We keep getting asked for a small side cabinet for hallways and living rooms, something with character. I want four small drawers, two large ones and a cupboard with one shelf behind a door. Patterns you can feel on the fronts, deliberately odd knobs, a touch of gold somewhere. Figure on 400 a year, made in batches. It has to cost us no more than about €150 to make, hardware included. It stands beside our console table, so the top must be 760 mm high, within 5 mm once levelled on a floor that's 3 mm out. Keep it under 620 mm wide and 400 mm from the wall to the knobs, and under 30 kg. The cabinet body should sit at least 150 mm up, away from the mop. Skirting boards run to 20 mm thick and 140 mm high.

People will put 20 kg on top, 5 kg on the shelf, 5 kg in a large drawer and 1.5 kg in a small one. A small drawer should take a sewing tin of 95 x 170 x 60 mm, a large one A5 notebooks lying flat, and the cupboard books 240 mm tall on both levels. Drawers should open at least 150 mm, move with 30 N or less when loaded, and come right out for cleaning without tools. The door should swing at least 160 degrees. Children will tug: 200 N on any knob must neither pull a drawer off its stop nor bring the cabinet over, even with everything open. Homes go from dry winters to damp summers, and nothing may jam or split. If a carrier bends the base, we want to replace just the bent part with hand tools.

We've got the usual joinery: saws, planer, lathe, presses, CNC router, spray booth. A local metal firm does cutting, bending, turning, welding and coating, and the hardware wholesalers carry most things, slides and castors included.

The designer's answer:

## What the loads and the seasons ask

- **A loaded large drawer** weighs about 7 kg: 5 kg of contents and 2 kg of box, so 70 N.
- **A tug on a top knob** acts 692 mm above the floor: 200 N × 0.692 m = 138 Nm. Shut and empty, the cabinet rights itself with only about 30 Nm, by estimate. No sensible ballast closes that gap, so the cabinet must be tied to the wall.
- **Solid wood** moves across its grain. I allow 1 %, which is 3 mm on a 300 mm deep board. Parts that cross that grain must be free to slip.

## Drawers beside the cupboard

The case is 550 × 300 × 593 mm, of 21 mm boards.

| Layout | In a 550 mm case | Verdict |
|---|---|---|
| Cupboard under the drawers | one door about 505 mm wide, moving 5 mm with the seasons; four small drawers abreast get openings of 111 mm | rejected |
| Cupboard beside the drawers | door 189.5 mm wide, moving 1.9 mm; small openings 136 mm | chosen |

The left bay is 293 mm wide. Two rows of small drawers (openings 136 × 95 mm) stand above two large ones (293 × 149 mm). The cupboard is 194 mm wide, and its 16 mm shelf leaves 267 mm of height on each level.

Grain runs round the case, so sides, top, bottom and partition swell together in depth. Boards of 27 mm would add nearly 4 kg and use up the mass allowance.

## Carrying six drawers without buying slides

| Support | In a 550 mm case | Verdict |
|---|---|---|
| Ball-bearing slides, 12.7 mm a side | a small drawer is 136 − 25.4 − 24 = 86.6 mm wide inside, too narrow for the tin unless the case grows; six pairs to buy either way | rejected |
| Frames under the drawers | extra bearers and guides at every level | rejected |
| Wooden runners in grooved drawer sides | 109 mm inside; twelve strips | chosen |

Each beech runner is 18 × 7 mm and stands 5.7 mm out of the wall. The drawer's groove is 18.8 mm wide and 5 mm deep, which leaves 0.8 mm of play in its width and 0.8 mm at its floor.

At 170 mm out, the load's centre hangs 58 mm in front of the runner's bearing edge. The drawer sides therefore run on 39 mm behind the drawer's back, so 104 mm still bears on the runner. With waxed wood at a friction of 0.2, the pull is 0.2 × 70 × (1 + 2 × 58/104) ≈ 30 N. If the sides ended at the back, 65 mm would bear and the pull would be 39 N.

## A stop that lets go

A fixed stop would keep the drawer in for good. Instead, a wooden button turns on a screw in each drawer's back. Upright, it reaches 7 mm above the opening and meets the rail overhead, or the end of a channel under the top in the upper row. Turned a quarter, it clears and the drawer comes out. A wave washer holds it where it is set.

Travel is 239 − 14 − 55 = 170 mm: the drawer's back, less the button, less the rail. A 200 N tug acts at most 8.5 mm above the back's top edge, and the screw sits 14.5 mm below it, so the screw sees at most 200 × 8.5/14.5 = 117 N.

Going in, the front's lips meet the runners' noses and stop flush.

## Carved fronts that can swell

Relief cuts through veneer, so fronts and door are solid. The fronts are 18 mm thick, rebated to 12 mm at the ends for the drawer sides. Glue along those rebates would hold the whole height of the front, so the sides stand dry there. Two 66 mm cleats, glued and screwed to the middle of the front, make the joint, and the wood can move above and below; only the floor, with 0.2 mm of play in its groove, hinders it. In a large front that groove lies 30 mm beyond the cleats, where 1 % is 0.3 mm, so it must be widened before release.

## A door that clears its own frame

The hinge pin stands 2 mm before the face, so the door can swing past flat, to 190°. In damp the door swells 1.9 mm and the partition 0.1 mm towards it. That would fill a 2 mm gap, so the free edge gets 3 mm. A square edge would clear the partition by only 1.9 mm as its rear corner swings round. A 1.5 mm bevel restores the full 3 mm. A magnetic catch stops and holds the door.

## A base in replaceable parts

One welded base would be cheaper to join but would have to be replaced whole. I use two flat welded frames of 15 mm steel tube with four posts between them. Each post has an L-shaped plate at both ends, with two M6 bolts per plate. The tube wall is 1.2 mm, too thin to tap, so the bolts go into rivet nuts. Their 1.5 mm flanges leave a visible gap.

With drawers open, nearly all of 67 kg can rest on two posts: 67 × 9.81/2 ≈ 330 N each if they share evenly, or 165 N per plate arm. At the edge of the bolt's clamp that gives 165 × 13.5/(15 × 3.04²/6) ≈ 96 MPa, against a yield of 235 MPa. Even the whole 657 N on one post would give 192 MPa.

## Holding it to the wall

Two webbing straps join loops on the top's rear edge to loops on the wall, 746 mm up. A tug on an outer top knob puts about 200 × 692/746 = 185 N on the nearer strap, or 93 N per wall screw. Straps bridge the 25 mm wall gap and follow the levelling, which a rigid bracket would not.

## Materials and processes at 400 a year

Batches of this size suit routing and jigs, not moulds or press tools.

| Pieces | Material | Process and what it asks |
|---|---|---|
| Case boards, shelf | acacia | edge-glued, routed, drilled, lacquered; cutter radii in corners |
| Rails, cleats, blocks, buttons | acacia | cut from strip or offcut; simple outlines |
| Fronts, door | acacia | machined on the back, turned over, carved; fronts whitewashed |
| Runners | beech | routed from strip, waxed |
| Drawer sides and backs | 12 mm MDF | sawn, grooved; stable and cheap where hidden |
| Case back, drawer floors | 4 mm plywood | sawn |
| Frames, posts | S235 tube | mitred or sawn square, drilled, welded, gold powder coat |
| Corner plates | S235 sheet, 3.04 mm | laser cut, welded to the posts |

Knobs, hinges, catch, feet, straps, loops, dowels and fasteners are bought.

## Putting it together

1. Screw the runners to the walls while these lie flat.
2. Dowel and glue the rails, divider, partition and shelf, then top, bottom and sides.
3. Screw on the back before the glue sets, so that it squares the case. Add the strap loops.
4. Weld and coat the frames and posts, set the rivet nuts, screw the upper frame under the case, and bolt on the posts and the lower frame.
5. Hang the door. Build the drawers, slide them in, and fit each button from inside its open drawer.
6. Level the cabinet, fix the wall loops and draw the straps tight.

## Check against the brief

| Target | Verdict |
|---|---|
| Six drawers, cupboard and shelf; felt patterns, odd knobs, gold | met: carved fronts and door, six kinds of knob, gold base |
| Top at 760 mm ± 5, floor 3 mm out | met: 760.1 mm, up to 763.1 mm at 3 mm of levelling |
| Under 620 wide, 400 from wall | met: 550 mm; 25 + 300 + 30 = 355 mm at the longest knob |
| Body 150 mm up | met: 167 mm |
| Skirting 20 × 140 mm | met: 34 mm behind the base frame, and the case starts above the skirting |
| Under 30 kg | estimated at 25.9 kg; to be weighed |
| 20 kg on top | sag 0.24 mm even if the whole top were as thin as its channels (12 mm, 293 mm span, E = 10 GPa); joints to be tested |
| Shelf and drawer loads | to be tested |
| Tin, A5, 240 mm books | met: 109 × 189 mm clear and 80 mm high in a small drawer, 266 × 221 mm inside a large one, 267 mm per cupboard level (252 mm over the catch) |
| Drawers open 150 mm | met: 170 mm |
| Drawers out without tools | met as drawn: a button turned flat reaches 9 mm above its screw, and the opening's top is 16 mm above it; not yet shown for the large drawers' slides |
| 30 N to move | missed in practice: about 30 N freshly waxed, with no margin, and near 59 N dry, at a friction of 0.4. Before release the two large drawers must go on ball-bearing slides that unlatch by hand, which adds two pairs to the cost and leaves 293 − 25.4 − 24 ≈ 244 mm inside, still enough for A5. The slide's length and fixings, a stop that holds 200 N and the narrower boxes behind the same fronts have yet to be worked out. The small ones, some 2.5 kg loaded, can keep their runners: 0.4 × 25 × 2.12 ≈ 21 N dry |
| Door 160° | met: 190° |
| 200 N tug | stop and straps to be tested; **unsafe without the straps** |
| Damp and dry | met at the door, where 3 − 1.9 − 0.1 = 1 mm stays free; missed at the large fronts' floor grooves and at the upper frame, whose screw rows, 275 mm apart, need 2.75 mm but get 2 × (6.5 − 4)/2 = 2.5 mm: its holes must become slots; all else to be tested |
| Base replaced by parts | met: each post unbolts singly; a bent frame comes off whole, by its bolts or screws |
| €150 | not costed: materials, labour and hardware, slides included, have to be priced; wooden runners, MDF boxes and stock tube serve it |

Two weak spots stay open: runners that need rewaxing, which the buyer has yet to be asked about, and a base without diagonals, whose stiffness against racking rests on tight bolts and must be worked out. The changes due before release are not yet in the model: it still has the large drawers on wooden runners, the narrow floor grooves in their fronts and round screw holes in the upper frame.

design.py (build123d, millimetres) builds the pieces and their assembly, and ends with product, the parts list, where each made piece names the folder of its shop programs. Part 1 of 2:

FILE: design.py
from math import radians, tan

from build123d import *


# Base
TUBE, TUBE_R = 15, 2
FRAME_W, FRAME_D, FRAME_Y = 548, 290, 146
POST_L, PLATE_T, PLATE_LEG, BOLT_AT, BOLT_HOLE = 119, 3.04, 37, 27, 7  # M6 clearance, coarse
PLATE_OUTLINE = [(0, 0), (PLATE_LEG, 0), (PLATE_LEG, TUBE), (TUBE, TUBE), (TUBE, PLATE_LEG), (0, PLATE_LEG)]
BOLTS = [(BOLT_AT, TUBE / 2), (TUBE / 2, BOLT_AT)]
TUBE_WALL, VENT_D = 1.2, 4
NUT_D, NUT_L, FLANGE = 9.2, 10, 1.5  # M6 rivet nut as set, swollen from 9 into its coated hole; its bulge is left off
FOOT_D, FOOT_H, FOOT_AT = 18, 7.5, 9
FOOT_STUD, BARREL_D, BARREL_L, BASE_D, BARREL_HOLE = 12, 8, 8, 14, 8.2  # an M6 weld nut, whose base bridges the mitre
FRAME_SCREWS, FRAME_HOLE, ACCESS_D = (-200, 0, 200), 6.5, 10  # wide holes let the wood move
FRAME_FIXINGS = [(x, FRAME_Y + s * (FRAME_D - TUBE) / 2) for s in (-1, 1) for x in FRAME_SCREWS]
Z_LOWER = FOOT_H + FLANGE + TUBE / 2
Z_POST = Z_LOWER + TUBE / 2 + FLANGE + PLATE_T
Z_UPPER = Z_POST + POST_L + PLATE_T + FLANGE + TUBE / 2

# Case, of edge-glued boards; heights named H_ count from its middle
WIDTH, DEPTH, CASE_H, T, EDGE_R = 550, 300, 593, 21, 2
SMALL, LARGE = (136, 95), (293, 149)  # drawer openings
SHELF_T, SHELF_Y = 16, 32
RAIL_D, GLUE = 55, 0.2
BACK_T, BACK_LAP, BACK_PLAY, BACK_SCREW_IN = 4, 13, 0.5, 7
CUTTER_R = 3.5  # in routed corners
INNER_W, INNER_H, INNER_D = WIDTH - 2 * T, CASE_H - 2 * T, DEPTH - BACK_T
SIDE_REBATE_L = INNER_H + 2 * (BACK_LAP + CUTTER_R)
CUPBOARD_W = INNER_W - LARGE[0] - T
Z_MID = Z_UPPER + TUBE / 2 + CASE_H / 2
X_DIVIDER = (LARGE[0] - INNER_W) / 2
X_PARTITION = X_DIVIDER + (LARGE[0] + T) / 2
X_CUPBOARD = (INNER_W - CUPBOARD_W) / 2
X_SMALL = [X_DIVIDER + s * (SMALL[0] + T) / 2 for s in (-1, 1)]
ROW_HEIGHTS = [SMALL[1], SMALL[1], LARGE[1], LARGE[1]]
H_ROWS = [INNER_H / 2 - sum(ROW_HEIGHTS[:k]) - k * T - h / 2 for k, h in enumerate(ROW_HEIGHTS)]
H_RAILS = [row - (h + T) / 2 for row, h in zip(H_ROWS[:3], ROW_HEIGHTS)]
DIVIDER_H, DIVIDER_ROWS = 2 * SMALL[1] + T, [h - H_RAILS[0] for h in H_ROWS[:2]]
NOTCH, NOTCH_Y = (T + GLUE, RAIL_D + 3 * CUTTER_R), (RAIL_D - CUTTER_R) / 2  # the divider passes behind the first rail

# Dowels and screws
DOWEL_D, DOWEL_L, DOWEL_IN, FACE_HOLE, END_HOLE = 8, 35, 15, 16, 21
PANEL_DOWELS, RAIL_DOWELS, SHELF_DOWELS = (30, 148, 266), (12, 43), (62, 266)  # from the case's front
PILOT = {3: 2.1, 3.5: 2.5, 4: 2.8}
CLEAR = {3: 3.3, 3.5: 3.8, 4: 4.3}
HEAD = {3: 6, 3.5: 7}
PILOT_DEPTH = 16
SIDE_SCREWS, TOP_SCREWS, PARTITION_SCREWS, DIVIDER_SCREWS = (-240, 0, 240), (-100, 100), (-160, 160), (-70, 0, 70)
SIDE_LINE, TOP_LINE = INNER_W / 2 + BACK_SCREW_IN, INNER_H / 2 + BACK_SCREW_IN
BACK_SCREWS = ([(s * SIDE_LINE, h) for s in (-1, 1) for h in SIDE_SCREWS] + [(x, s * TOP_LINE) for s in (-1, 1) for x in TOP_SCREWS]
               + [(X_PARTITION, h) for h in PARTITION_SCREWS] + [(X_DIVIDER, H_RAILS[0] + h) for h in DIVIDER_SCREWS])

# Wall anchors, without which open drawers tip the cabinet: two straps, drawn tight between footman loops on the top's rear edge
# and on the wall; they reach over a skirting and follow the levelling feet
ANCHORS, WALL_GAP, STRAP_W, STRAP_T = (-180, 180), 25, 20, 1.2
LOOP_L, LOOP_W, LOOP_T, LOOP_SPAN, LOOP_RISE, LOOP_SCREWS = 54, 11, 2, 22, 3, (-20, 20)
ANCHOR_SCREWS, ANCHOR_PILOT = [x + k for x in ANCHORS for k in LOOP_SCREWS], 26
PLUG_D, PLUG_L = 5, 30

# Drawers; depths count from the front's face, and a hand is -1 for left and 1 for right
GAP, FRONT_T, LIP, BOX_T, KNOB_HOLE = 1.5, 18, 12, 12, 4.5  # M4 clearance
GROOVE_W, GROOVE_DEPTH, BLOCK = 18.8, 5, 13  # 0.8 of play round the runner
BLOCK_SECTION = [(0, 0), (BLOCK, 0), (BLOCK, 1), (1, BLOCK), (0, BLOCK)]
BOX_BACK, DADO = 239, 3
BOX_END = 290  # long tails keep a drawer on its runners when it is out
CLEAT_L, CLEAT_W, CLEAT_T = 66, 21, 18  # housed in a side, and screwed to the middle of the front, which swells freely above and below
CLEAT_IN, CLEAT_SCREWS, CLEAT_PILOT = 9, (-18, 18), 13
HOUSING, HOUSING_Y = (CLEAT_T + GLUE, CLEAT_L + 2 * CUTTER_R), FRONT_T + CLEAT_T / 2
FLOOR_T, FLOOR_UP, FLOOR_IN = 4, 8, 4
RUNNER_L, RUNNER_W, RUNNER_T, RUNNER_R, SEAT_DEPTH, SLOT = 240, 18, 7, 4, 1.3, 4
LEAD_IN = 1.5  # a bevel on the runner's nose steers a drawer in from the side
RUNNER_SCREWS = {-1: (30, 195), 1: (45, 210)}  # staggered, to miss each other in the divider
SEAT, SEAT_Y = (RUNNER_W + GLUE, RUNNER_L + SLOT), LIP - 1 + (RUNNER_L + SLOT) / 2
BUTTON_L, BUTTON_W, BUTTON_T, BUTTON_DOWN = 46, 18, 14, 16
STOP, STOP_DEPTH, STOP_R = (38, 195), 9, 8  # channels under the top for the turn buttons
CUP_D, CUP_DEPTH = 10, 8  # the screw's head is sunk in the button, clear of what the drawer holds
WAVE_T, WAVE_GAP = 0.5, 0.7  # a wave washer under that head keeps each button where it is turned
TRAVEL = BOX_BACK - BUTTON_T - RAIL_D
DRAWERS = [(X_SMALL[0], H_ROWS[0], SMALL, 40), (X_SMALL[1], H_ROWS[0], SMALL, 40),  # x, height, opening, drawn out by
           (X_SMALL[0], H_ROWS[1], SMALL, 85), (X_SMALL[1], H_ROWS[1], SMALL, 85),
           (X_DIVIDER, H_ROWS[2], LARGE, 130), (X_DIVIDER, H_ROWS[3], LARGE, TRAVEL)]

# Door
DOOR_GAP, DOOR_BEVEL = 3, 1.5  # the free edge is bevelled back, to swing clear when the wood swells
DOOR_W, DOOR_H, DOOR_T, DOOR_OPEN, DOOR_MOST = CUPBOARD_W - GAP - DOOR_GAP, INNER_H - 2 * GAP, 18, 92, 190.5
DOOR_SECTION = [(-DOOR_W / 2, 0), (DOOR_BEVEL - DOOR_W / 2, -DOOR_T), (DOOR_W / 2, -DOOR_T), (DOOR_W / 2, 0)]
DOOR_KNOB = (27 - DOOR_W / 2, 0)
HINGE_L, LEAF_W, LEAF_T, PIN_BORE = 63.5, 20, 1.5, 2.5  # butt hinge 2 1/2 inch, 40 open
PIN_OUT, H_HINGES, HINGE_SCREWS = 2, (-178, 178), (-22, 0, 22)
PIN_IN, RECESS_DEPTH = GAP / 2 + LEAF_T, 2 * LEAF_T  # the hinges are let wholly into the door's edge
DOOR_RECESS = (8, HINGE_L + 2 * CUTTER_R)
DOOR_RECESS_X = (DOOR_W + DOOR_RECESS[0]) / 2 - RECESS_DEPTH  # the recesses run out at the cutter's radius
STRIKE, STRIKE_T, STRIKE_SCREWS = (41 - DOOR_W / 2, 8 - DOOR_H / 2), 1.5, (-19, 19)
CATCH, CATCH_SCREWS = (X_CUPBOARD + (DOOR_GAP - GAP) / 2 + STRIKE[0], DOOR_T + STRIKE_T), ((-15, 21), (15, 21))

# Carving: the middle lines of vee grooves, from the middle of each face
CARVE = 1.6
APEXES, APEX_ANGLE, RAYS, RAY_ANGLE = range(53, -32, -21), 60, range(31, -42, -12), 35
ZIG_PITCH, ZIG_BAND, ZIG_START, REED_PITCH = 19, 32, -2, 12.6
BRICK_L, BRICK_START, COURSES = 31, -127, 5
DOOR_PITCH = 24  # the door's herringbone
PETAL_L, PETAL_DEPTH, PETAL_ANGLE, PETAL_PITCH = 25, 2.1, 120, (24.5, 27)
PETAL_R = (PETAL_L ** 2 / 4 + PETAL_DEPTH ** 2) / (2 * PETAL_DEPTH)  # the cutter's point dips along this arc
RING_R, RING_DEPTH, DOT_DEPTH, RING_PITCH = 3.8, 0.9, 1.3, (23, 24.5)
PETALS = [(i * PETAL_PITCH[0], j * PETAL_PITCH[1], -45 if (i + j) % 2 else 45) for j in (-1, 0, 1) for i in range(-2, 3) if i or j]
RINGS = [((i - 2.5) * RING_PITCH[0], (j - 1.5) * RING_PITCH[1]) for j in range(4) for i in range(6) if (i + j) % 2 == 0]

ON_FRONT = (Align.CENTER, Align.MIN, Align.CENTER)
UP = (Align.CENTER, Align.CENTER, Align.MIN)
DOWN = (Align.CENTER, Align.CENTER, Align.MAX)


def front_size(opening):
    return opening[0] - 2 * GAP, opening[1] - 2 * GAP


def floor_groove(opening):
    """Height of the groove for a drawer's floor, from the drawer's middle."""
    return FLOOR_UP + (FLOOR_T + GLUE - front_size(opening)[1]) / 2


def triangle_lines():
    w, h = (size / 2 + CARVE for size in front_size(SMALL))
    run = 1 / tan(radians(APEX_ANGLE))
    peaks = [[(-(top + h) * run, -h), (0, top), ((top + h) * run, -h)] for top in APEXES]
    starts = [((APEXES[0] - y) * run + 0.8, y) for y in RAYS]
    return peaks + [[(s * x, y), (s * w, y + (w - x) * tan(radians(RAY_ANGLE)))] for s in (-1, 1) for x, y in starts]


def chevron_lines():
    zigzag = [(2, 1.5), (0, 0.5), (2, -0.5), (0, -1.5)]
    return [[(ZIG_START + (k + i) * ZIG_PITCH, j * ZIG_BAND) for i, j in zigzag] for k in range(-5, 4)]


def reed_lines():
    return [[(-LARGE[0] / 2, k * REED_PITCH), (LARGE[0] / 2, k * REED_PITCH)] for k in range(-5, 6)]


def brick_lines():
    course = front_size(LARGE)[1] / COURSES
    beds = [(k - COURSES / 2) * course for k in range(COURSES)]
    joints = [(BRICK_START + (i + (0 if k % 2 else 0.5)) * BRICK_L, y) for k, y in enumerate(beds) for i in range(9)]
    return [[(-LARGE[0] / 2, y), (LARGE[0] / 2, y)] for y in beds[1:]] + [[(x, y + 0.5), (x, y + course - 0.5)] for x, y in joints]


def door_lines():
    half = CUPBOARD_W / 2
    return [[(-half, k * DOOR_PITCH), (0, (k + 2.5) * DOOR_PITCH), (half, k * DOOR_PITCH)] for k in range(-13, 12)]


def vee(line):
    """What a 90 degree vee cutter takes along a line."""
    with BuildPart() as cut:
        with BuildSketch(Plane.XY.offset(1)):
            with BuildLine():
                Polyline(line)
                offset(amount=CARVE + 1)
            make_face()
        extrude(amount=CARVE + 0.95, dir=(0, 0, -1), taper=45)
    return cut.part


def turned(*profile):
    with BuildPart() as body:
        with BuildSketch(Plane.XZ):
            Polygon(*profile, align=None)
        revolve(axis=Axis.Z)
    return body.part


def pad(length, width, radius, half):
    """A block with round corners, centred on its origin."""
    with BuildPart() as block:
        with BuildSketch():
            RectangleRounded(length, width, radius)
        extrude(amount=half, both=True)
    return block.part


def screw_hole(screw):
    CounterSinkHole(CLEAR[screw] / 2, HEAD[screw] / 2, counter_sink_angle=90)


# ---- Case. Boards lie flat, with the grain along x and the front edge at y = 0.

def face_holes(face, points, d=DOWEL_D, depth=FACE_HOLE):
    with Locations(*[(x, y, face * T / 2) for x, y in points]):
        Hole(d / 2, depth)


def end_holes(length, ys, ends=(-1, 1)):
    with Locations(*[Location((s * length / 2, y, 0), (0, 90, 0)) for s in ends for y in ys]):
        Hole(DOWEL_D / 2, END_HOLE)


def rear_pilots(xs, z=0, screw=3, depth=PILOT_DEPTH):
    with Locations(*[Location((x, INNER_D, z), (90, 0, 0)) for x in xs]):
        Hole(PILOT[screw] / 2, depth)


def runner_seats(hand, rows):
    seat = pad(*SEAT, RUNNER_R, SEAT_DEPTH)
    with Locations(*[(h, SEAT_Y, hand * T / 2) for h in rows]):
        add(seat, mode=Mode.SUBTRACT)
    face_holes(hand, [(h, LIP + y) for h in rows for y in RUNNER_SCREWS[hand]], PILOT[3.5], PILOT_DEPTH)


def back_rebate(face, length, screws):
    rebate = pad(length, 4 * BACK_T, CUTTER_R, BACK_LAP)
    with Locations((0, DEPTH + BACK_T, face * T / 2)):
        add(rebate, mode=Mode.SUBTRACT)
    rear_pilots(screws, face * (T / 2 - BACK_SCREW_IN))


def side(inner):
    with BuildPart() as board:
        Box(CASE_H, DEPTH, T, align=ON_FRONT)
        fillet([e for e in board.edges() if e.center().Z * inner < 1], EDGE_R)
        back_rebate(inner, SIDE_REBATE_L, SIDE_SCREWS)
        face_holes(inner, [(s * (CASE_H - T) / 2, y) for s in (-1, 1) for y in PANEL_DOWELS])
    return board.part


def make_left_side():
    with BuildPart() as board:
        add(side(-1))
        face_holes(-1, [(h, y) for h in H_RAILS for y in RAIL_DOWELS])
        runner_seats(-1, H_ROWS)
    return board.part


def make_right_side():
    with BuildPart() as board:
        add(side(1))
        face_holes(1, [(0, y) for y in SHELF_DOWELS])
        face_holes(1, [(h + k, DOOR_T / 2) for h in H_HINGES for k in HINGE_SCREWS], PILOT[3], PILOT_DEPTH)
    return board.part


def deck(inner):
    with BuildPart() as board:
        Box(INNER_W, DEPTH, T, align=ON_FRONT)
        fillet([e for e in board.edges().filter_by(Axis.X) if e.center().Z * inner < 0], EDGE_R)
        back_rebate(inner, WIDTH, TOP_SCREWS)
        end_holes(INNER_W, PANEL_DOWELS)
        face_holes(inner, [(X_PARTITION, y) for y in PANEL_DOWELS])
    return board.part


def make_top():
    channel = pad(*STOP, STOP_R, STOP_DEPTH)
    with BuildPart() as board:
        add(deck(-1))
        face_holes(-1, [(X_DIVIDER, y) for y in PANEL_DOWELS])
        with Locations(*[(x, RAIL_D + STOP[1] / 2, -T / 2) for x in X_SMALL]):
            add(channel, mode=Mode.SUBTRACT)
        rear_pilots(ANCHOR_SCREWS, BACK_SCREW_IN - T / 2, 3.5, ANCHOR_PILOT)
    return board.part


def make_bottom():
    with BuildPart() as board:
        add(deck(1))
        face_holes(1, [(CATCH[0] + x, CATCH[1] + y) for x, y in CATCH_SCREWS], PILOT[3], PILOT_DEPTH)
        face_holes(-1, FRAME_FIXINGS, PILOT[4], PILOT_DEPTH)
    return board.part


def make_partition():
    with BuildPart() as board:
        Box(INNER_H, INNER_D, T, align=ON_FRONT)
        end_holes(INNER_H, PANEL_DOWELS)
        face_holes(1, [(h, y) for h in H_RAILS for y in RAIL_DOWELS])
        face_holes(-1, [(0, y) for y in SHELF_DOWELS])
        runner_seats(1, H_ROWS)
        rear_pilots(PARTITION_SCREWS)
    return board.part


def make_divider():
    """Stands through both rows of small drawers, dowelled to the top from front to rear; its grain is upright, so it moves with the sides."""
    notch = pad(*NOTCH, CUTTER_R, T)
    with BuildPart() as board:
        Box(DIVIDER_H, INNER_D, T, align=ON_FRONT)
        with Locations((0, NOTCH_Y)):
            add(notch, mode=Mode.SUBTRACT)
        end_holes(DIVIDER_H, RAIL_DOWELS, [-1])
        end_holes(DIVIDER_H, PANEL_DOWELS, [1])
        runner_seats(-1, DIVIDER_ROWS)
        runner_seats(1, DIVIDER_ROWS)
        rear_pilots(DIVIDER_SCREWS)
    return board.part


def make_plain_rail():
    with BuildPart() as rail:
        Box(LARGE[0], RAIL_D, T, align=ON_FRONT)
        end_holes(LARGE[0], RAIL_DOWELS)
    return rail.part


def make_divider_rail():
    with BuildPart() as rail:
        add(make_plain_rail())
        face_holes(1, [(0, y) for y in RAIL_DOWELS])
    return rail.part


def make_shelf():
    with BuildPart() as board:
        Box(CUPBOARD_W, INNER_D - SHELF_Y, SHELF_T, align=ON_FRONT)
        fillet(board.edges().filter_by(Axis.X).group_by(Axis.Y)[0], EDGE_R)
        end_holes(CUPBOARD_W, [y - SHELF_Y for y in SHELF_DOWELS])
    return board.part


def make_back():
    lap = 2 * (BACK_LAP - BACK_PLAY)
    with BuildPart() as panel:
        Box(INNER_W + lap, INNER_H + lap, BACK_T, align=DOWN)
        with Locations(*[(x, -h) for x, h in BACK_SCREWS]):
            screw_hole(3)
        with Locations(*[(x, -TOP_LINE) for x in ANCHOR_SCREWS]):
            Hole(CLEAR[3.5] / 2)
    return panel.part


def runner(hand):
    """Fixed by its front screw; the rear screw sits in a slot, as the case moves across its grain."""
    fixed, sliding = RUNNER_SCREWS[hand]
    with BuildPart() as strip:
        with BuildSketch(), Locations((RUNNER_L / 2, 0)):
            RectangleRounded(RUNNER_L, RUNNER_W, RUNNER_R)
        extrude(amount=-RUNNER_T)
        with BuildSketch(Plane.XZ):
            Polygon((0, 0), (0, -LEAD_IN), (LEAD_IN, 0), align=None)
        extrude(amount=RUNNER_W, both=True, mode=Mode.SUBTRACT)
        with Locations((fixed, 0)):
            screw_hole(3.5)
        for width, depth, taper in ((HEAD[3.5], 2, 45), (CLEAR[3.5], RUNNER_T, 0)):
            with BuildSketch(), Locations((sliding, 0)):
                SlotCenterToCenter(SLOT, width)
            extrude(amount=-depth, taper=taper, mode=Mode.SUBTRACT)
    return strip.part


def make_left_runner():
    return runner(-1)


def make_right_runner():
    return runner(1)


# ---- Drawers and door. Fronts lie face up, with the face at z = 0.

def front(opening, cuts):
    w, h = front_size(opening)
    with BuildPart() as board:
        Box(w, h, FRONT_T, align=DOWN)
        fillet(board.edges().group_by(Axis.Z)[-1], EDGE_R)
        with Locations((-w / 2, 0, -LIP), (w / 2, 0, -LIP)):  # rebates for the sides
            Box(2 * BOX_T, h, FRONT_T, align=DOWN, mode=Mode.SUBTRACT)
        with Locations((0, floor_groove(opening), -FRONT_T)):
            Box(w, FLOOR_T + GLUE, 2 * FLOOR_IN, mode=Mode.SUBTRACT)
        with Locations(*[(s * (w / 2 - BOX_T - CLEAT_IN), y, -FRONT_T) for s in (-1, 1) for y in CLEAT_SCREWS]):
            Hole(PILOT[3.5] / 2, CLEAT_PILOT)
        for cut in cuts:
            add(cut, mode=Mode.SUBTRACT)
        Hole(KNOB_HOLE / 2)
    return board.part


def make_triangle_front():
    return front(SMALL, [vee(line) for line in triangle_lines()])


def make_chevron_front():
    return front(SMALL, [vee(line) for line in chevron_lines()])


def make_reed_front():
    return front(LARGE, [vee(line) for line in reed_lines()])


def make_brick_front():
    return front(LARGE, [vee(line) for line in brick_lines()])


def make_petal_front():
    """Petals scooped with a wide vee cutter, and a ring and dot between them."""
    half = 2 * PETAL_DEPTH * tan(radians(PETAL_ANGLE / 2))
    swing = Axis((0, 0, PETAL_R - PETAL_DEPTH), (0, 1, 0))
    with BuildPart() as petal:
        with BuildSketch(Plane.YZ):
            Polygon((0, -PETAL_DEPTH), (half, PETAL_DEPTH), (-half, PETAL_DEPTH), align=None)
        revolve(axis=swing)
    petal = petal.part.rotate(swing, 180)
    ring = turned((RING_R, -RING_DEPTH), (RING_R + RING_DEPTH, 0), (RING_R - RING_DEPTH, 0))
    dot = turned((0, -DOT_DEPTH), (DOT_DEPTH, 0), (0, 0))
    return front(SMALL, [Pos(x, y) * Rot(0, 0, a) * petal for x, y, a in PETALS] + [Pos(at) * cut for at in RINGS for cut in (ring, dot)])

def drawer_side(opening, hand):
    h = front_size(opening)[1]
    middle = (LIP + BOX_END) / 2
    housing = pad(*HOUSING, CUTTER_R, DADO)
    with BuildPart() as board:
        with Locations((middle, 0)):
            Box(BOX_END - LIP, h, BOX_T)
        with Locations((middle, 0, hand * BOX_T / 2)):
            Box(BOX_END, GROOVE_W, 2 * GROOVE_DEPTH, mode=Mode.SUBTRACT)
        with Locations((middle, floor_groove(opening), -hand * BOX_T / 2)):
            Box(BOX_END, FLOOR_T + GLUE, 2 * FLOOR_IN, mode=Mode.SUBTRACT)
        with Locations((BOX_BACK + BOX_T / 2, 0, -hand * BOX_T / 2)):
            Box(BOX_T + GLUE, h, 2 * DADO, mode=Mode.SUBTRACT)
        with Locations((HOUSING_Y, 0, -hand * BOX_T / 2)):
            add(housing, mode=Mode.SUBTRACT)
    return board.part


def drawer_back(opening):
    w, h = front_size(opening)
    with BuildPart() as board:
        Box(w - 2 * (BOX_T - DADO), h, BOX_T, align=DOWN)
        with Locations((0, floor_groove(opening))):
            Box(w, FLOOR_T + GLUE, 2 * FLOOR_IN, mode=Mode.SUBTRACT)
        with Locations((0, opening[1] / 2 - BUTTON_DOWN)):
            Hole(PILOT[4] / 2)
    return board.part

def drawer_floor(opening):
    lap = 2 * (FLOOR_IN - GLUE)
    with BuildPart() as panel:
        Box(front_size(opening)[0] - 2 * BOX_T + lap, BOX_BACK - FRONT_T + lap, FLOOR_T, align=UP)
    return panel.part


def make_small_left_side():
    return drawer_side(SMALL, -1)


def make_small_right_side():
    return drawer_side(SMALL, 1)


def make_large_left_side():
    return drawer_side(LARGE, -1)


def make_large_right_side():
    return drawer_side(LARGE, 1)


def make_small_back():
    return drawer_back(SMALL)


def make_large_back():
    return drawer_back(LARGE)


def make_small_floor():
    return drawer_floor(SMALL)


def make_large_floor():
    return drawer_floor(LARGE)


def corner_block(opening):
    with BuildPart() as block:
        with BuildSketch():
            Polygon(*BLOCK_SECTION, align=None)
        extrude(amount=front_size(opening)[1] - FLOOR_UP - FLOOR_T)
    return block.part


def make_small_block():
    return corner_block(SMALL)


def make_large_block():
    return corner_block(LARGE)


def make_cleat():
    """Its face that is housed in the drawer's side looks toward -x."""
    with BuildPart() as cleat:
        Box(CLEAT_W, CLEAT_L, CLEAT_T, align=(Align.MIN, Align.CENTER, Align.MIN))
        with Locations(*[(DADO + CLEAT_IN, y, CLEAT_T) for y in CLEAT_SCREWS]):
            screw_hole(3.5)
    return cleat.part


def make_turn_button():
    with BuildPart() as button:
        with BuildSketch():
            SlotOverall(BUTTON_L, BUTTON_W)
        extrude(amount=-BUTTON_T)
        CounterBoreHole(CLEAR[4] / 2, CUP_D / 2, CUP_DEPTH)
    return button.part


def make_door():
    grooves = [vee(line) for line in door_lines()]
    recess = pad(*DOOR_RECESS, CUTTER_R, 2 * DOOR_T)
    with BuildPart() as door:
        with BuildSketch(Plane.XZ):
            Polygon(*DOOR_SECTION, align=None)
        extrude(amount=DOOR_H / 2, both=True)
        fillet(door.edges().filter_by(Plane.XY), EDGE_R)
        add(grooves, mode=Mode.SUBTRACT)
        with Locations(*[(DOOR_RECESS_X, h) for h in H_HINGES]):
            add(recess, mode=Mode.SUBTRACT)
        with Locations(*[Location((DOOR_W / 2 - RECESS_DEPTH, h + k, -DOOR_T / 2), (0, 90, 0)) for h in H_HINGES for k in HINGE_SCREWS]):
            Hole(PILOT[3] / 2, PILOT_DEPTH)
        with Locations(*[(STRIKE[0] + x, STRIKE[1], -DOOR_T) for x in STRIKE_SCREWS]):
            Hole(PILOT[3] / 2, 12)
        with Locations(DOOR_KNOB):
            Hole(KNOB_HOLE / 2)
    return door.part


# ---- Base

def tube(length):
    with BuildPart() as bar:
        with BuildSketch(Plane.YZ):
            RectangleRounded(TUBE, TUBE, TUBE_R)
            offset(amount=-TUBE_WALL, mode=Mode.SUBTRACT)
        extrude(amount=length / 2, both=True)
    return bar.part


def wall_holes(face, points, d):
    with Locations(*[(x, y, face * TUBE / 2) for x, y in points]):
        Hole(d / 2, 2 * TUBE_WALL)


def nut_holes(length):
    return [(s * (length / 2 - BOLT_AT), 0) for s in (-1, 1)]


def foot_holes(length):  # for the weld nuts, drilled through a jig bush once the frame is joined
    return [(s * (length / 2 - FOOT_AT), FOOT_AT - TUBE / 2) for s in (-1, 1)]


def frame_tube(length, posts):
    """Mitred toward +y, with rivet nut holes in the face that looks at the posts."""
    with BuildPart() as bar:
        add(tube(length))
        with BuildSketch():
            Trapezoid(length, TUBE, 45)
        extrude(amount=TUBE, both=True, mode=Mode.INTERSECT)
        wall_holes(posts, nut_holes(length), NUT_D)
        if posts > 0:
            wall_holes(-1, foot_holes(length), BARREL_HOLE)
    return bar.part


def make_upper_long_tube():
    with BuildPart() as bar:
        add(frame_tube(FRAME_W, -1))
        wall_holes(1, [(x, 0) for x in FRAME_SCREWS], FRAME_HOLE)
        wall_holes(-1, [(x, 0) for x in FRAME_SCREWS], ACCESS_D)
    return bar.part


def make_upper_end_tube():
    return frame_tube(FRAME_D, -1)


def make_lower_long_tube():
    return frame_tube(FRAME_W, 1)


def make_lower_end_tube():
    return frame_tube(FRAME_D, 1)


def make_post():
    return tube(POST_L)


def make_corner_plate():
    with BuildPart() as plate:
        with BuildSketch() as outline:
            Polygon(*PLATE_OUTLINE, align=None)
            fillet(outline.vertices(), TUBE_R)
        extrude(amount=PLATE_T)
        with Locations(*BOLTS):
            Hole(BOLT_HOLE / 2)
        with Locations((TUBE / 2, TUBE / 2)):
            Hole(VENT_D / 2)
    return plate.part


# ---- Bought parts. Knobs stand on z = 0, with their M4 studs pointing down.

WASHER_M4, WASHER_M6 = 0.8, 1.6
STUD_L, DOOR_STUD_L = FRONT_T + 7, DOOR_T + 7  # cropped just past their lock nuts
COLLAR_H, FLOWER_H, CAP_H = 3.5, 15.5, 2.5


def cross_recess(top, size):
    with Locations((0, 0, top)), PolarLocations(0, 2, angular_range=180):
        Box(size, size / 5, 0.8 * size, mode=Mode.SUBTRACT)


def wood_screw(d, length):
    with BuildPart() as screw:
        add(turned((0, 0), (d, 0), (d / 2, -d / 2), (d / 2, 1.2 * d - length), (0.15, -length), (0, -length)))
        cross_recess(0, d)
    return screw.part


def head_screw(d, length, head_d, head_h):
    with BuildPart() as screw:
        with BuildSketch(Plane.XZ):
            with BuildLine():
                Polyline((head_d / 4, head_h), (0, head_h), (0, -length), (d / 2, -length), (d / 2, 0), (head_d / 2, 0), (head_d / 2, 0.6))
                RadiusArc((head_d / 4, head_h), (head_d / 2, 0.6), head_d / 2)
            make_face()
        revolve(axis=Axis.Z)
    return screw.part


def pan_screw(length, head_d, head_h):
    with BuildPart() as screw:
        add(head_screw(4, length, head_d, head_h))
        cross_recess(head_h, 4)
    return screw.part


def make_base_bolt():
    with BuildPart() as bolt:
        add(head_screw(6, 16, 10.5, 3.3))
        with BuildSketch(Plane.XY.offset(3.3)):
            RegularPolygon(2, 6, major_radius=False)
        extrude(amount=-2.1, mode=Mode.SUBTRACT)
    return bolt.part


def washer(bore, outside, thick):
    return turned((bore / 2, 0), (outside / 2, 0), (outside / 2, thick), (bore / 2, thick))


def make_knob_nut():
    with BuildPart() as nut:
        with BuildSketch():
            RegularPolygon(3.5, 6, major_radius=False)
        extrude(amount=3.2)
        add(turned((0, 3.2), (3.3, 3.2), (2.8, 5), (0, 5)))
        Hole(2)
    return nut.part


def make_rivet_nut():
    return turned((3, FLANGE), (6, FLANGE), (6, 0), (NUT_D / 2, 0), (NUT_D / 2, -NUT_L), (3, -NUT_L))


def make_foot_nut():
    return turned((3, FLANGE), (BASE_D / 2, FLANGE), (BASE_D / 2, 0), (BARREL_D / 2, 0), (BARREL_D / 2, -BARREL_L), (3, -BARREL_L))


def make_foot():
    with BuildPart() as foot:
        Cylinder(FOOT_D / 2, FOOT_H, align=DOWN)
        fillet(foot.edges().filter_by(GeomType.CIRCLE), 1.5)
        Cylinder(3, FOOT_STUD, align=UP)
    return foot.part


def make_dowel():
    with BuildPart() as pin:
        Cylinder(DOWEL_D / 2 - 0.05, DOWEL_L, align=UP)
        chamfer(pin.edges().filter_by(GeomType.CIRCLE), 1)
    return pin.part


def stem(foot_d, neck_d, height, stud=STUD_L):
    return turned((0, -stud), (2, -stud), (2, 0), (foot_d / 2, 0), (foot_d / 2, 2), (neck_d / 2, 6), (neck_d / 2, height), (0, height))


def make_beaded_knob():
    with BuildPart() as knob:
        add(stem(14, 9, 11))
        add(turned((0, 10), (6, 10), (15, 14), (15, 17), (0, 20)))
        for radius, count in ((13, 22), (9.3, 16), (5.6, 9), (0, 1)):
            with Locations((0, 0, 19.7 - radius / 5)), PolarLocations(radius, count):
                Sphere(1.6 if radius else 3, rotation=(0, 0, 90))
    return knob.part


def make_oval_knob():
    with BuildPart() as knob:
        with BuildSketch(Plane.XY.offset(19)):
            Ellipse(12, 7)
            split(bisect_by=Plane.XZ)
        revolve(axis=Axis((0, 0, 19), (1, 0, 0)))
        add(stem(13, 8, 16))
    return knob.part


def make_glass_knob():
    with BuildPart() as knob:
        for radius, z in ((7, 8), (14, 12), (17.5, 19), (15, 26), (8, 30)):
            with BuildSketch(Plane.XY.offset(z)):
                RegularPolygon(radius, 10)
        loft(ruled=True)
    return knob.part


def make_square_knob():
    with BuildPart() as knob:
        with BuildSketch(Plane.YZ):
            with Locations((0, 18.5)):
                Rectangle(31, 5)
            with Locations((0, 21)), GridLocations(5.15, 0, 6, 1):
                Circle(2.4)
        extrude(amount=16, both=True)
        add(stem(14, 9, 17))
    return knob.part


def make_flower_knob():
    with BuildPart() as knob:
        Cylinder(11.5, FLOWER_H, align=UP)
        with Locations((0, 0, FLOWER_H / 2)), PolarLocations(11, 8, 22.5):
            Sphere(7.7, rotation=(0, 0, 180))
        Hole(KNOB_HOLE / 2)
    return knob.part


def make_flower_collar():
    return turned((2.1, 0), (15, 0), (15, 1), (8, COLLAR_H), (2.1, COLLAR_H))


def make_flower_cap():
    with BuildPart() as cap:
        add(turned((2.1, 0), (9, 0), (9, 0.6), (4.5, CAP_H), (2.1, CAP_H)))
        with PolarLocations(9.3, 16):
            Hole(0.9)
    return cap.part


def make_door_knob():
    head = pad(32, 32, 9, 4)
    with BuildPart() as knob:
        with Locations((0, 0, 16)):
            add(head)
        fillet(knob.edges().group_by(Axis.Z)[-1], 3)
        add(stem(14, 9, 13, DOOR_STUD_L))
    return knob.part


def hinge_leaf(hand):
    """Shut, about its pin on z; the leaf lies along +y on the side of x that hand names."""
    barrel, pitch = PIN_BORE / 2 + LEAF_T, HINGE_L / 5
    with BuildPart() as leaf:
        with BuildSketch(Plane.YZ.offset(hand * GAP / 2)) as plate:
            Rectangle(LEAF_W, HINGE_L, align=(Align.MIN, Align.CENTER))
            fillet(plate.vertices().group_by(Axis.X)[-1], CUTTER_R)
        extrude(amount=hand * LEAF_T)
        Cylinder(barrel, HINGE_L)
        with Locations(*[(0, 0, k * pitch) for k in ((-1, 1) if hand > 0 else (-2, 0, 2))]):
            Box(3 * barrel, 2 * barrel + 0.6, pitch + 0.1, mode=Mode.SUBTRACT)
        if hand > 0:
            Cylinder(PIN_BORE / 2 - 0.05, HINGE_L)  # pin
        else:
            Hole(PIN_BORE / 2)
        with Locations(*[Location((hand * GAP / 2, PIN_OUT + DOOR_T / 2, k), (0, -90 * hand, 0)) for k in HINGE_SCREWS]):
            screw_hole(3)
    return leaf.part


def make_strike():
    with BuildPart() as plate:
        with BuildSketch():
            RectangleRounded(50, 13, 4)
        extrude(amount=-STRIKE_T)
        with Locations(*[(x, 0) for x in STRIKE_SCREWS]):
            screw_hole(3)
    return plate.part


def make_wall_anchor():  # a footman loop
    with BuildPart() as loop:
        with BuildSketch(Plane.XZ):
            Rectangle(LOOP_L, 2 * LOOP_T)
            RectangleRounded(LOOP_SPAN + 2 * LOOP_T, 2 * (LOOP_RISE + LOOP_T), LOOP_T + 1)
            RectangleRounded(LOOP_SPAN, 2 * LOOP_RISE, 1, mode=Mode.SUBTRACT)
            split(bisect_by=Plane.XZ, keep=Keep.BOTTOM)
        extrude(amount=LOOP_W / 2, both=True)
        with Locations(*[(x, 0, LOOP_T) for x in LOOP_SCREWS]):
            screw_hole(3.5)
    return loop.part


def make_anchor_strap():  # round both loops; its buckle and tail are left off
    with BuildPart() as strap:
        with BuildSketch(Plane.YZ):
            RectangleRounded(LOOP_W + 2 * STRAP_T, WALL_GAP - 2 * (LOOP_RISE - STRAP_T), STRAP_T)
            Rectangle(LOOP_W, WALL_GAP - 2 * LOOP_RISE, mode=Mode.SUBTRACT)
        extrude(amount=STRAP_W / 2, both=True)
    return strap.part


def make_wall_plug():  # a plain sleeve
    return turned((PILOT[3.5] / 2, 0), (PLUG_D / 2, 0), (PLUG_D / 2, -PLUG_L), (PILOT[3.5] / 2, -PLUG_L))


def make_catch():  # its magnet holds the door shut
    with BuildPart() as catch:
        with Locations((0, 14)):
            Box(46, 26, 2, align=UP)
        with Locations((0, 8)):
            Box(46, 14, 15, align=UP)
        with Locations((0, 1, 6), (0, 1, 12)):  # pole plates
            Box(28, 2, 1.5)
        with Locations(*[(x, y, 2) for x, y in CATCH_SCREWS]):
            screw_hole(3)
    return catch.part


if __name__ == "__main__":
    HANDS = (-1, 1)
    UPRIGHT, FACING, REAR, OVER = Rot(0, -90, 0), Rot(90, 0, 0), Rot(-90, 0, 0), Rot(180, 0, 0)
    case = Pos(0, 0, Z_MID)

    # Dowels: place, the piece whose face takes it, the piece whose end takes it, and the way from the first to the second
    def pins(x, ys, h, way, face, end):
        return [(case * Plane((x, y, h), z_dir=way).location * Pos(0, 0, -DOWEL_IN), face, end, way) for y in ys]

    RIGHT, LEFT, ABOVE, BELOW, AHEAD, BEHIND = (1, 0, 0), (-1, 0, 0), (0, 0, 1), (0, 0, -1), (0, -1, 0), (0, 1, 0)
    rails = ["Plain rail-1", "Divider rail-1", "Plain rail-2"]
    dowels = (pins(X_DIVIDER, RAIL_DOWELS, H_RAILS[1] + T / 2, ABOVE, rails[1], "Divider-1")
              + pins(X_DIVIDER, PANEL_DOWELS, INNER_H / 2, BELOW, "Top-1", "Divider-1")
              + pins(X_PARTITION + T / 2, SHELF_DOWELS, 0, RIGHT, "Partition-1", "Shelf-1")
              + pins(INNER_W / 2, SHELF_DOWELS, 0, LEFT, "Right side-1", "Shelf-1"))
    for h, rail in zip(H_RAILS, rails):
        dowels += pins(-INNER_W / 2, RAIL_DOWELS, h, RIGHT, "Left side-1", rail) + pins(X_PARTITION - T / 2, RAIL_DOWELS, h, LEFT, "Partition-1", rail)
    for s, name in ((1, "Top-1"), (-1, "Bottom-1")):
        dowels += pins(X_PARTITION, PANEL_DOWELS, s * INNER_H / 2, (0, 0, -s), name, "Partition-1")
        dowels += pins(-INNER_W / 2, PANEL_DOWELS, s * (CASE_H - T) / 2, RIGHT, "Left side-1", name)
        dowels += pins(INNER_W / 2, PANEL_DOWELS, s * (CASE_H - T) / 2, LEFT, "Right side-1", name)

    runners = {hand: [case * Pos(x + hand * (size[0] / 2 + SEAT_DEPTH - RUNNER_T), LIP, h) * Plane.YZ.location * Rot(90 + 90 * hand, 0, 0)
                      for x, h, size, _ in DRAWERS] for hand in HANDS}
    drawers = [case * Pos(x, -out, h) for x, h, _, out in DRAWERS]
    faces = [at * FACING for at in drawers]
    sides = {hand: [at * Pos(hand * (front_size(d[2])[0] - BOX_T) / 2, 0) * Plane.YZ.location for at, d in zip(drawers, DRAWERS)] for hand in HANDS}
    floors = [at * Pos(0, (FRONT_T + BOX_BACK) / 2, FLOOR_UP - front_size(d[2])[1] / 2) for at, d in zip(drawers, DRAWERS)]
    pivots = [at * Pos(0, BOX_BACK - BUTTON_T, d[2][1] / 2 - BUTTON_DOWN) * FACING for at, d in zip(drawers, DRAWERS)]
    cleats = [at * Pos(0, FRONT_T) * REAR * Rot(0, 0, a) * Pos(BOX_T - DADO - front_size(d[2])[0] / 2, 0) for at, d in zip(drawers, DRAWERS) for a in (0, 180)]

    def corners(w, d):
        return [Location((sx * w / 2, sy * d / 2, 0), (0, 0, 90 * k)) for k, (sx, sy) in enumerate(((-1, -1), (1, -1), (1, 1), (-1, 1)))]

    blocks = [at * Pos(0, 0, FLOOR_T) * corner for at, d in zip(floors, DRAWERS) for corner in corners(front_size(d[2])[0] - 2 * BOX_T, BOX_BACK - FRONT_T)[2:]]

    pin = case * Pos(INNER_W / 2 - PIN_IN, -PIN_OUT)
    swung = pin * Rot(0, 0, DOOR_OPEN)
    door = swung * Pos(PIN_IN - GAP - DOOR_W / 2, PIN_OUT) * FACING
    strike = door * Pos(*STRIKE, -DOOR_T - STRIKE_T) * OVER
    catch = case * Pos(*CATCH, -INNER_H / 2)
    knob_backs = [at * Pos(0, 0, -FRONT_T) * OVER for at in faces] + [door * Pos(*DOOR_KNOB, -DOOR_T) * OVER]
    back = case * Pos(0, DEPTH) * REAR
    anchors = [back * Pos(x, -TOP_LINE) for x in ANCHORS]
    wall_loops = [at * Pos(0, 0, WALL_GAP) * OVER for at in anchors]

    base = Pos(0, FRAME_Y)
    feet = [base * at for at in corners(FRAME_W, FRAME_D)]
    long_tubes = [base * Rot(0, 0, a) * Pos(0, (TUBE - FRAME_D) / 2) for a in (0, 180)]
    end_tubes = [base * Rot(0, 0, a) * Pos(0, (TUBE - FRAME_W) / 2) for a in (90, 270)]
    nuts = [at * Pos(x, y, z) * turn for z, turn in ((Z_LOWER + TUBE / 2, Rot()), (Z_UPPER - TUBE / 2, OVER)) for at in feet for x, y in BOLTS]

    screw_3, screw_35, short_screw, long_screw = wood_screw(3, 16), wood_screw(3.5, 20), wood_screw(3, 12), wood_screw(3.5, 30)
    flange_screw = pan_screw(16, 9, 2.6)

    def copies(piece, places):
        return [place * piece for place in places]

    assembly = Compound(children=[
        case * Pos((T - WIDTH) / 2, 0) * UPRIGHT * make_left_side(),  # Left side-1
        case * Pos((WIDTH - T) / 2, 0) * UPRIGHT * make_right_side(),  # Right side-1
        case * Pos(0, 0, (CASE_H - T) / 2) * make_top(),  # Top-1
        case * Pos(0, 0, (T - CASE_H) / 2) * make_bottom(),  # Bottom-1
        case * Pos(X_PARTITION, 0) * UPRIGHT * make_partition(),  # Partition-1
        case * Pos(X_DIVIDER, 0, H_RAILS[0]) * UPRIGHT * make_divider(),  # Divider-1
        case * Pos(X_DIVIDER, 0, H_RAILS[1]) * make_divider_rail(),  # Divider rail-1
        *copies(make_plain_rail(), [case * Pos(X_DIVIDER, 0, h) for h in H_RAILS[::2]]),  # Plain rail
        case * Pos(X_CUPBOARD, SHELF_Y) * make_shelf(),  # Shelf-1
        *copies(make_dowel(), [d[0] for d in dowels]),  # Dowel
        back * make_back(),  # Back-1
        *copies(screw_3, [back * Pos(x, -h) for x, h in BACK_SCREWS]),  # Back screw
        *copies(make_wall_anchor(), anchors + wall_loops),  # Wall anchor
        *copies(long_screw, [at * Pos(x, 0, LOOP_T) for at in anchors for x in LOOP_SCREWS]),  # Anchor screw
        *copies(make_anchor_strap(), [at * Pos(0, 0, WALL_GAP / 2) for at in anchors]),  # Anchor strap
        *copies(wood_screw(3.5, 35), [at * Pos(x, 0, LOOP_T) for at in wall_loops for x in LOOP_SCREWS]),  # Wall screw
        *copies(make_wall_plug(), [at * Pos(x, 0) for at in wall_loops for x in LOOP_SCREWS]),  # Wall plug
        *copies(make_left_runner(), runners[-1]),  # Left runner
        *copies(make_right_runner(), runners[1]),  # Right runner
        *copies(screw_35, [at * Pos(x, 0) for hand in HANDS for at in runners[hand] for x in RUNNER_SCREWS[hand]]),  # Runner screw
        faces[0] * make_triangle_front(),  # Triangle front-1
        faces[1] * make_chevron_front(),  # Chevron front-1
        *copies(make_petal_front(), faces[2:4]),  # Petal front
        faces[4] * make_reed_front(),  # Reed front-1
        faces[5] * make_brick_front(),  # Brick front-1
        *copies(make_small_left_side(), sides[-1][:4]),  # Small left side

        *copies(make_small_right_side(), sides[1][:4]),  # Small right side
        *copies(make_large_left_side(), sides[-1][4:]),  # Large left side
        *copies(make_large_right_side(), sides[1][4:]),  # Large right side
        *copies(make_small_back(), [at * Pos(0, 0, -BOX_BACK) for at in faces[:4]]),  # Small back
        *copies(make_large_back(), [at * Pos(0, 0, -BOX_BACK) for at in faces[4:]]),  # Large back
        *copies(make_small_floor(), floors[:4]),  # Small floor
        *copies(make_large_floor(), floors[4:]),  # Large floor
        *copies(make_small_block(), blocks[:8]),  # Small block
        *copies(make_large_block(), blocks[8:]),  # Large block
        *copies(make_cleat(), cleats),  # Cleat
        *copies(long_screw, [at * Pos(DADO + CLEAT_IN, y, CLEAT_T) for at in cleats for y in CLEAT_SCREWS]),  # Cleat screw
        *copies(make_turn_button(), [at * Rot(0, 0, 90) for at in pivots]),  # Turn button
        *copies(washer(4.3, 9, WAVE_T), [at * Pos(0, 0, -CUP_DEPTH) for at in pivots]),  # Wave washer
        *copies(flange_screw, [at * Pos(0, 0, WAVE_GAP - CUP_DEPTH) for at in pivots]),  # Button screw
        *copies(make_beaded_knob(), [faces[0], faces[3]]),  # Beaded knob
        faces[1] * make_oval_knob(),  # Oval knob-1
        faces[2] * make_glass_knob(),  # Glass knob-1
        faces[2] * stem(15, 12, 8),  # Glass knob foot-1
        faces[4] * make_square_knob(),  # Square knob-1
        faces[5] * make_flower_collar(),  # Flower collar-1

        faces[5] * Pos(0, 0, COLLAR_H) * make_flower_knob(),  # Flower knob-1
        faces[5] * Pos(0, 0, COLLAR_H + FLOWER_H) * make_flower_cap(),  # Flower cap-1
        faces[5] * Pos(0, 0, COLLAR_H + FLOWER_H + CAP_H) * pan_screw(50, 8, 3.1),  # Flower bolt-1
        *copies(washer(4.3, 9, WASHER_M4), knob_backs),  # Knob washer
        *copies(make_knob_nut(), [at * Pos(0, 0, WASHER_M4) for at in knob_backs]),  # Knob nut
        door * make_door(),  # Door-1
        door * Pos(DOOR_KNOB) * make_door_knob(),  # Door knob-1
        *copies(hinge_leaf(1), [pin * Pos(0, 0, h) for h in H_HINGES]),  # Case leaf
        *copies(hinge_leaf(-1), [swung * Pos(0, 0, h) for h in H_HINGES]),  # Door leaf
        *copies(screw_3, [at * Pos(s * GAP / 2, PIN_OUT + DOOR_T / 2, h + k) * Rot(0, -90 * s, 0) for at, s in ((pin, 1), (swung, -1)) for h in H_HINGES for k in HINGE_SCREWS]),  # Hinge screw
        strike * make_strike(),  # Strike-1
        *copies(short_screw, [strike * Pos(x, 0) for x in STRIKE_SCREWS]),  # Strike screw
        catch * make_catch(),  # Catch-1
        *copies(screw_3, [catch * Pos(x, y, 2) for x, y in CATCH_SCREWS]),  # Catch screw
        *copies(make_upper_long_tube(), [at * Pos(0, 0, Z_UPPER) for at in long_tubes]),  # Upper long tube
        *copies(make_upper_end_tube(), [at * Pos(0, 0, Z_UPPER) for at in end_tubes]),  # Upper end tube
        *copies(make_lower_long_tube(), [at * Pos(0, 0, Z_LOWER) for at in long_tubes]),  # Lower long tube
        *copies(make_lower_end_tube(), [at * Pos(0, 0, Z_LOWER) for at in end_tubes]),  # Lower end tube
        *copies(make_post(), [at * Pos(TUBE / 2, TUBE / 2, Z_POST + POST_L / 2) * UPRIGHT for at in feet]),  # Post
        *copies(make_corner_plate(), [at * Pos(0, 0, z) for z in (Z_POST - PLATE_T, Z_POST + POST_L) for at in feet]),  # Corner plate
        *copies(make_rivet_nut(), nuts),  # Rivet nut
        *copies(washer(6.4, 12, WASHER_M6), [at * Pos(0, 0, FLANGE + PLATE_T) for at in nuts]),  # Base washer
        *copies(make_base_bolt(), [at * Pos(0, 0, FLANGE + PLATE_T + WASHER_M6) for at in nuts]),  # Base bolt
        *copies(flange_screw, [Pos(x, y, Z_UPPER + TUBE / 2 - TUBE_WALL) * OVER for x, y in FRAME_FIXINGS]),  # Frame screw
        *copies(make_foot_nut(), [at * Pos(FOOT_AT, FOOT_AT, FOOT_H + FLANGE) * OVER for at in feet]),  # Foot nut
        *copies(make_foot(), [at * Pos(FOOT_AT, FOOT_AT, FOOT_H) for at in feet]),  # Foot
    ])

    def named(piece, first, last):
        return [f"{piece}-{n}" for n in range(first, last + 1)]

    def made(names, material, finish):
        return {name: {"folder": name.lower().replace(" ", "_"), "material": material, "finish": finish} for name in names}

    def thread(male, d, pitch, start, end):
        return {"threads": [{"male": male, "d": d, "pitch": pitch, "from": [0, 0, start], "to": [0, 0, end]}]}

    def bought(name, material, finish, **more):
        return {"bought": name, "material": material, "finish": finish, **more}

    def put(names, way=None, travel=800):
        step = {"put": [names] if isinstance(names, str) else names}
        return {**step, "from": way, "travel": travel} if way else step

    def group(name, *steps):
        return {"group": name, "steps": list(steps)}

    def pinned(face, end=None):
        return [f"Dowel-{n}" for n, d in enumerate(dowels, 1) if d[1] == face and (end is None or d[2] == end)]

    def hung(hand, numbers):
        """Steps that screw the runners of these drawers to their wall."""
        name, skip = ("Left runner", 0) if hand < 0 else ("Right runner", 12)
        return [put([f"{name}-{n}" for n in numbers], (-hand, 0, 0), 40),
                put([f"Runner screw-{skip + 2 * n - k}" for n in numbers for k in (1, 0)], (-hand, 0, 0), 40)]

    def frame(level):
        return [put(f"{level} long tube-1"), put(f"{level} end tube-1", RIGHT), put(f"{level} end tube-2", LEFT), put(f"{level} long tube-2", BEHIND)]

    def bolted(skip, rise):
        return [{"put": [f"{name}-{skip + n}" for n in numbers], "path": [[0, 0, rise], away]}
                for name in ("Base washer", "Base bolt") for numbers, away in (((1, 4, 5, 8), [0, -DEPTH, 0]), ((2, 3, 6, 7), [-WIDTH, 0, 0]))]

    WOOD = "acacia"
    WHITEWASH, GOLD = "#e6d8c6 paint", "#cda558 paint"
    stud = thread(True, 4, 0.7, -2, -STUD_L)
    flower = "ceramic flower knob 37 mm with brass cap and collar"
    pieces = {
        **made(["Left side", "Right side", "Top", "Bottom", "Partition", "Divider", "Divider rail", "Plain rail", "Shelf", "Door", "Small block", "Large block", "Cleat", "Turn button"], WOOD, "maple"),
        **made(["Triangle front", "Chevron front", "Petal front", "Reed front", "Brick front"], WOOD, WHITEWASH),
        **made(["Left runner", "Right runner"], "beech", "beech"),
        **made(["Small left side", "Small right side", "Large left side", "Large right side", "Small back", "Large back"], "MDF", "MDF"),
        **made(["Back", "Small floor", "Large floor"], "plywood", "plywood"),
        **made(["Upper long tube", "Upper end tube", "Lower long tube", "Lower end tube", "Post", "Corner plate"], "mild steel S235", GOLD),
        **{name: {"bought": "WOOD 3x16", "finish": "blackened steel"} for name in ("Back screw", "Hinge screw", "Catch screw")},
        **{name: {"bought": "WOOD 3.5x30"} for name in ("Cleat screw", "Anchor screw")},
        **{name: bought("butt hinge 63.5 x 40, radius corners", "steel DC01", "blackened steel") for name in ("Case leaf", "Door leaf")},
        "Rivet nut": bought("flat-head rivet nut M6 x 13.5, grip 0.5 to 1.5", "mild steel S235", "brass", **thread(False, 6, 1, -3, -NUT_L)),
        "Foot nut": bought("round-base weld nut M6, unplated", "cold-heading steel C10C", GOLD, **thread(False, 6, 1, FLANGE, -BARREL_L)),  # coated with its frame, thread plugged
        "Runner screw": {"bought": "WOOD 3.5x20"},
        "Wall screw": {"bought": "WOOD 3.5x35"},
        "Strike screw": {"bought": "WOOD 3x12", "finish": "blackened steel"},
        **{name: bought("flange-head wood screw 4x16", "cold-heading steel C10C", "zinc steel", **thread(True, 4, -1.8, -1, -16)) for name in ("Frame screw", "Button screw")},
        "Base bolt": {"bought": "ISO7380 M6x16", "material": "bolt steel 23MnB4", "finish": "brass"},
        "Base washer": {"bought": "ISO7089 M6", "material": "steel DC01", "finish": "brass"},
        "Knob washer": {"bought": "ISO7089 M4"},
        "Wave washer": {"bought": "DIN137 M4"},
        "Knob nut": {"bought": "ISO10511 M4"},
        "Flower bolt": bought("pan-head knob bolt M4x50", "cold-heading steel C10C", "zinc steel", **thread(True, 4, 0.7, -2, -50)),
        "Dowel": bought("beech dowel 8x35", "beech", "beech"),
        "Foot": bought("levelling foot 18 mm, steel stud M6x12", "PA6", "#2b1d1a plastic", grams=5, **thread(True, 6, 1, 0, FOOT_STUD)),
        "Wall anchor": bought("footman loop for 20 mm webbing", "steel DC01", "zinc steel"),
        "Anchor strap": bought("polyester webbing strap 20 x 500 with buckle, 1000 N", "fabric", "#202020 fabric", grams=10),
        "Wall plug": bought("universal nylon wall plug 5x30", "PA6", "grey plastic"),
        "Catch": bought("magnetic door catch 46 mm, 20 N", "ABS", "#4a3322 plastic", grams=18),
        "Strike": bought("strike plate 50 x 13", "steel DC01", "#a58a68 paint"),
        "Beaded knob": bought("beaded metal knob 30 mm, M4 stud", "zinc", "#ecebe8 paint", **stud),
        "Oval knob": bought("oval brass knob 24 mm, M4 stud", "brass CC754S", "brass", **stud),
        "Square knob": bought("ribbed square knob 32 mm, M4 stud", "zinc", "#f0eeea paint", **stud),
        "Door knob": bought("cushion knob 32 mm, M4 stud", "zinc", "#a3967f paint", **thread(True, 4, 0.7, -2, -DOOR_STUD_L)),
        "Glass knob": bought("faceted glass knob 35 mm, M4 stud", "glass", "clear"),
        "Glass knob foot": bought("faceted glass knob 35 mm, M4 stud", "brass CC754S", "chrome", **stud),
        "Flower knob": bought(flower, "ceramic", "#f1ece2 paint", grams=35),
        "Flower cap": bought(flower, "brass C260", "brass"),
        "Flower collar": bought(flower, "brass C260", "brass"),
    }

    fronts = ["Triangle front-1", "Chevron front-1", "Petal front-1", "Petal front-2", "Reed front-1", "Brick front-1"]
    knobs = [["Beaded knob-1"], ["Oval knob-1"], ["Glass knob-1", "Glass knob foot-1"], ["Beaded knob-2"], ["Square knob-1"],
             ["Flower collar-1", "Flower knob-1", "Flower cap-1"]]
    catchers = ["Top-1", "Top-1", rails[0], rails[0], rails[1], rails[2]]
    bodies = {"case": [], "door": ["Door-1", "Door knob-1", "Knob washer-7", "Knob nut-7", "Strike-1", *named("Strike screw", 1, 2),
                                  *named("Door leaf", 1, 2), *named("Hinge screw", 7, 12)]}
    joints = [{"name": "door", "type": "hinge", "on": "case", "moves": "door", "at": pin.position, "axis": ABOVE, "range": [-DOOR_OPEN, DOOR_MOST - DOOR_OPEN],
               "holds_by": ["Strike-1", "Catch-1"]}]  # they hold it shut by magnetism, not by catching
    stops = [{"joint": "door", "at": -DOOR_OPEN, "between": ["Strike-1", "Catch-1"]}, {"joint": "door", "at": DOOR_MOST - DOOR_OPEN, "between": ["Door-1", "Right side-1"]}]
    joins = [[f"Dowel-{n}", piece, "glue"] for n, d in enumerate(dowels, 1) for piece in d[1:3]]
    joins.append([rails[0], "Divider-1", "glue"])
    # The cabinet stands on its own feet, and the straps stop it from tipping; the wall that holds their plugs is left off
    joins += [[f"Anchor strap-{n}", f"Wall anchor-{n + k}", "tie"] for n in (1, 2) for k in (0, 2)]

    # A button is screwed on from inside its open drawer, once that runs well in the finished case
    # With its button turned flat a drawer pulls right out; its range here ends at the button's stop
    # The sides stand dry in the front's rebates: only the short cleats cross its grain with glue
    drawer_steps, carries = [], [{"on": ["Top-1"], "newtons": 200}, {"on": ["Shelf-1"], "newtons": 50}]
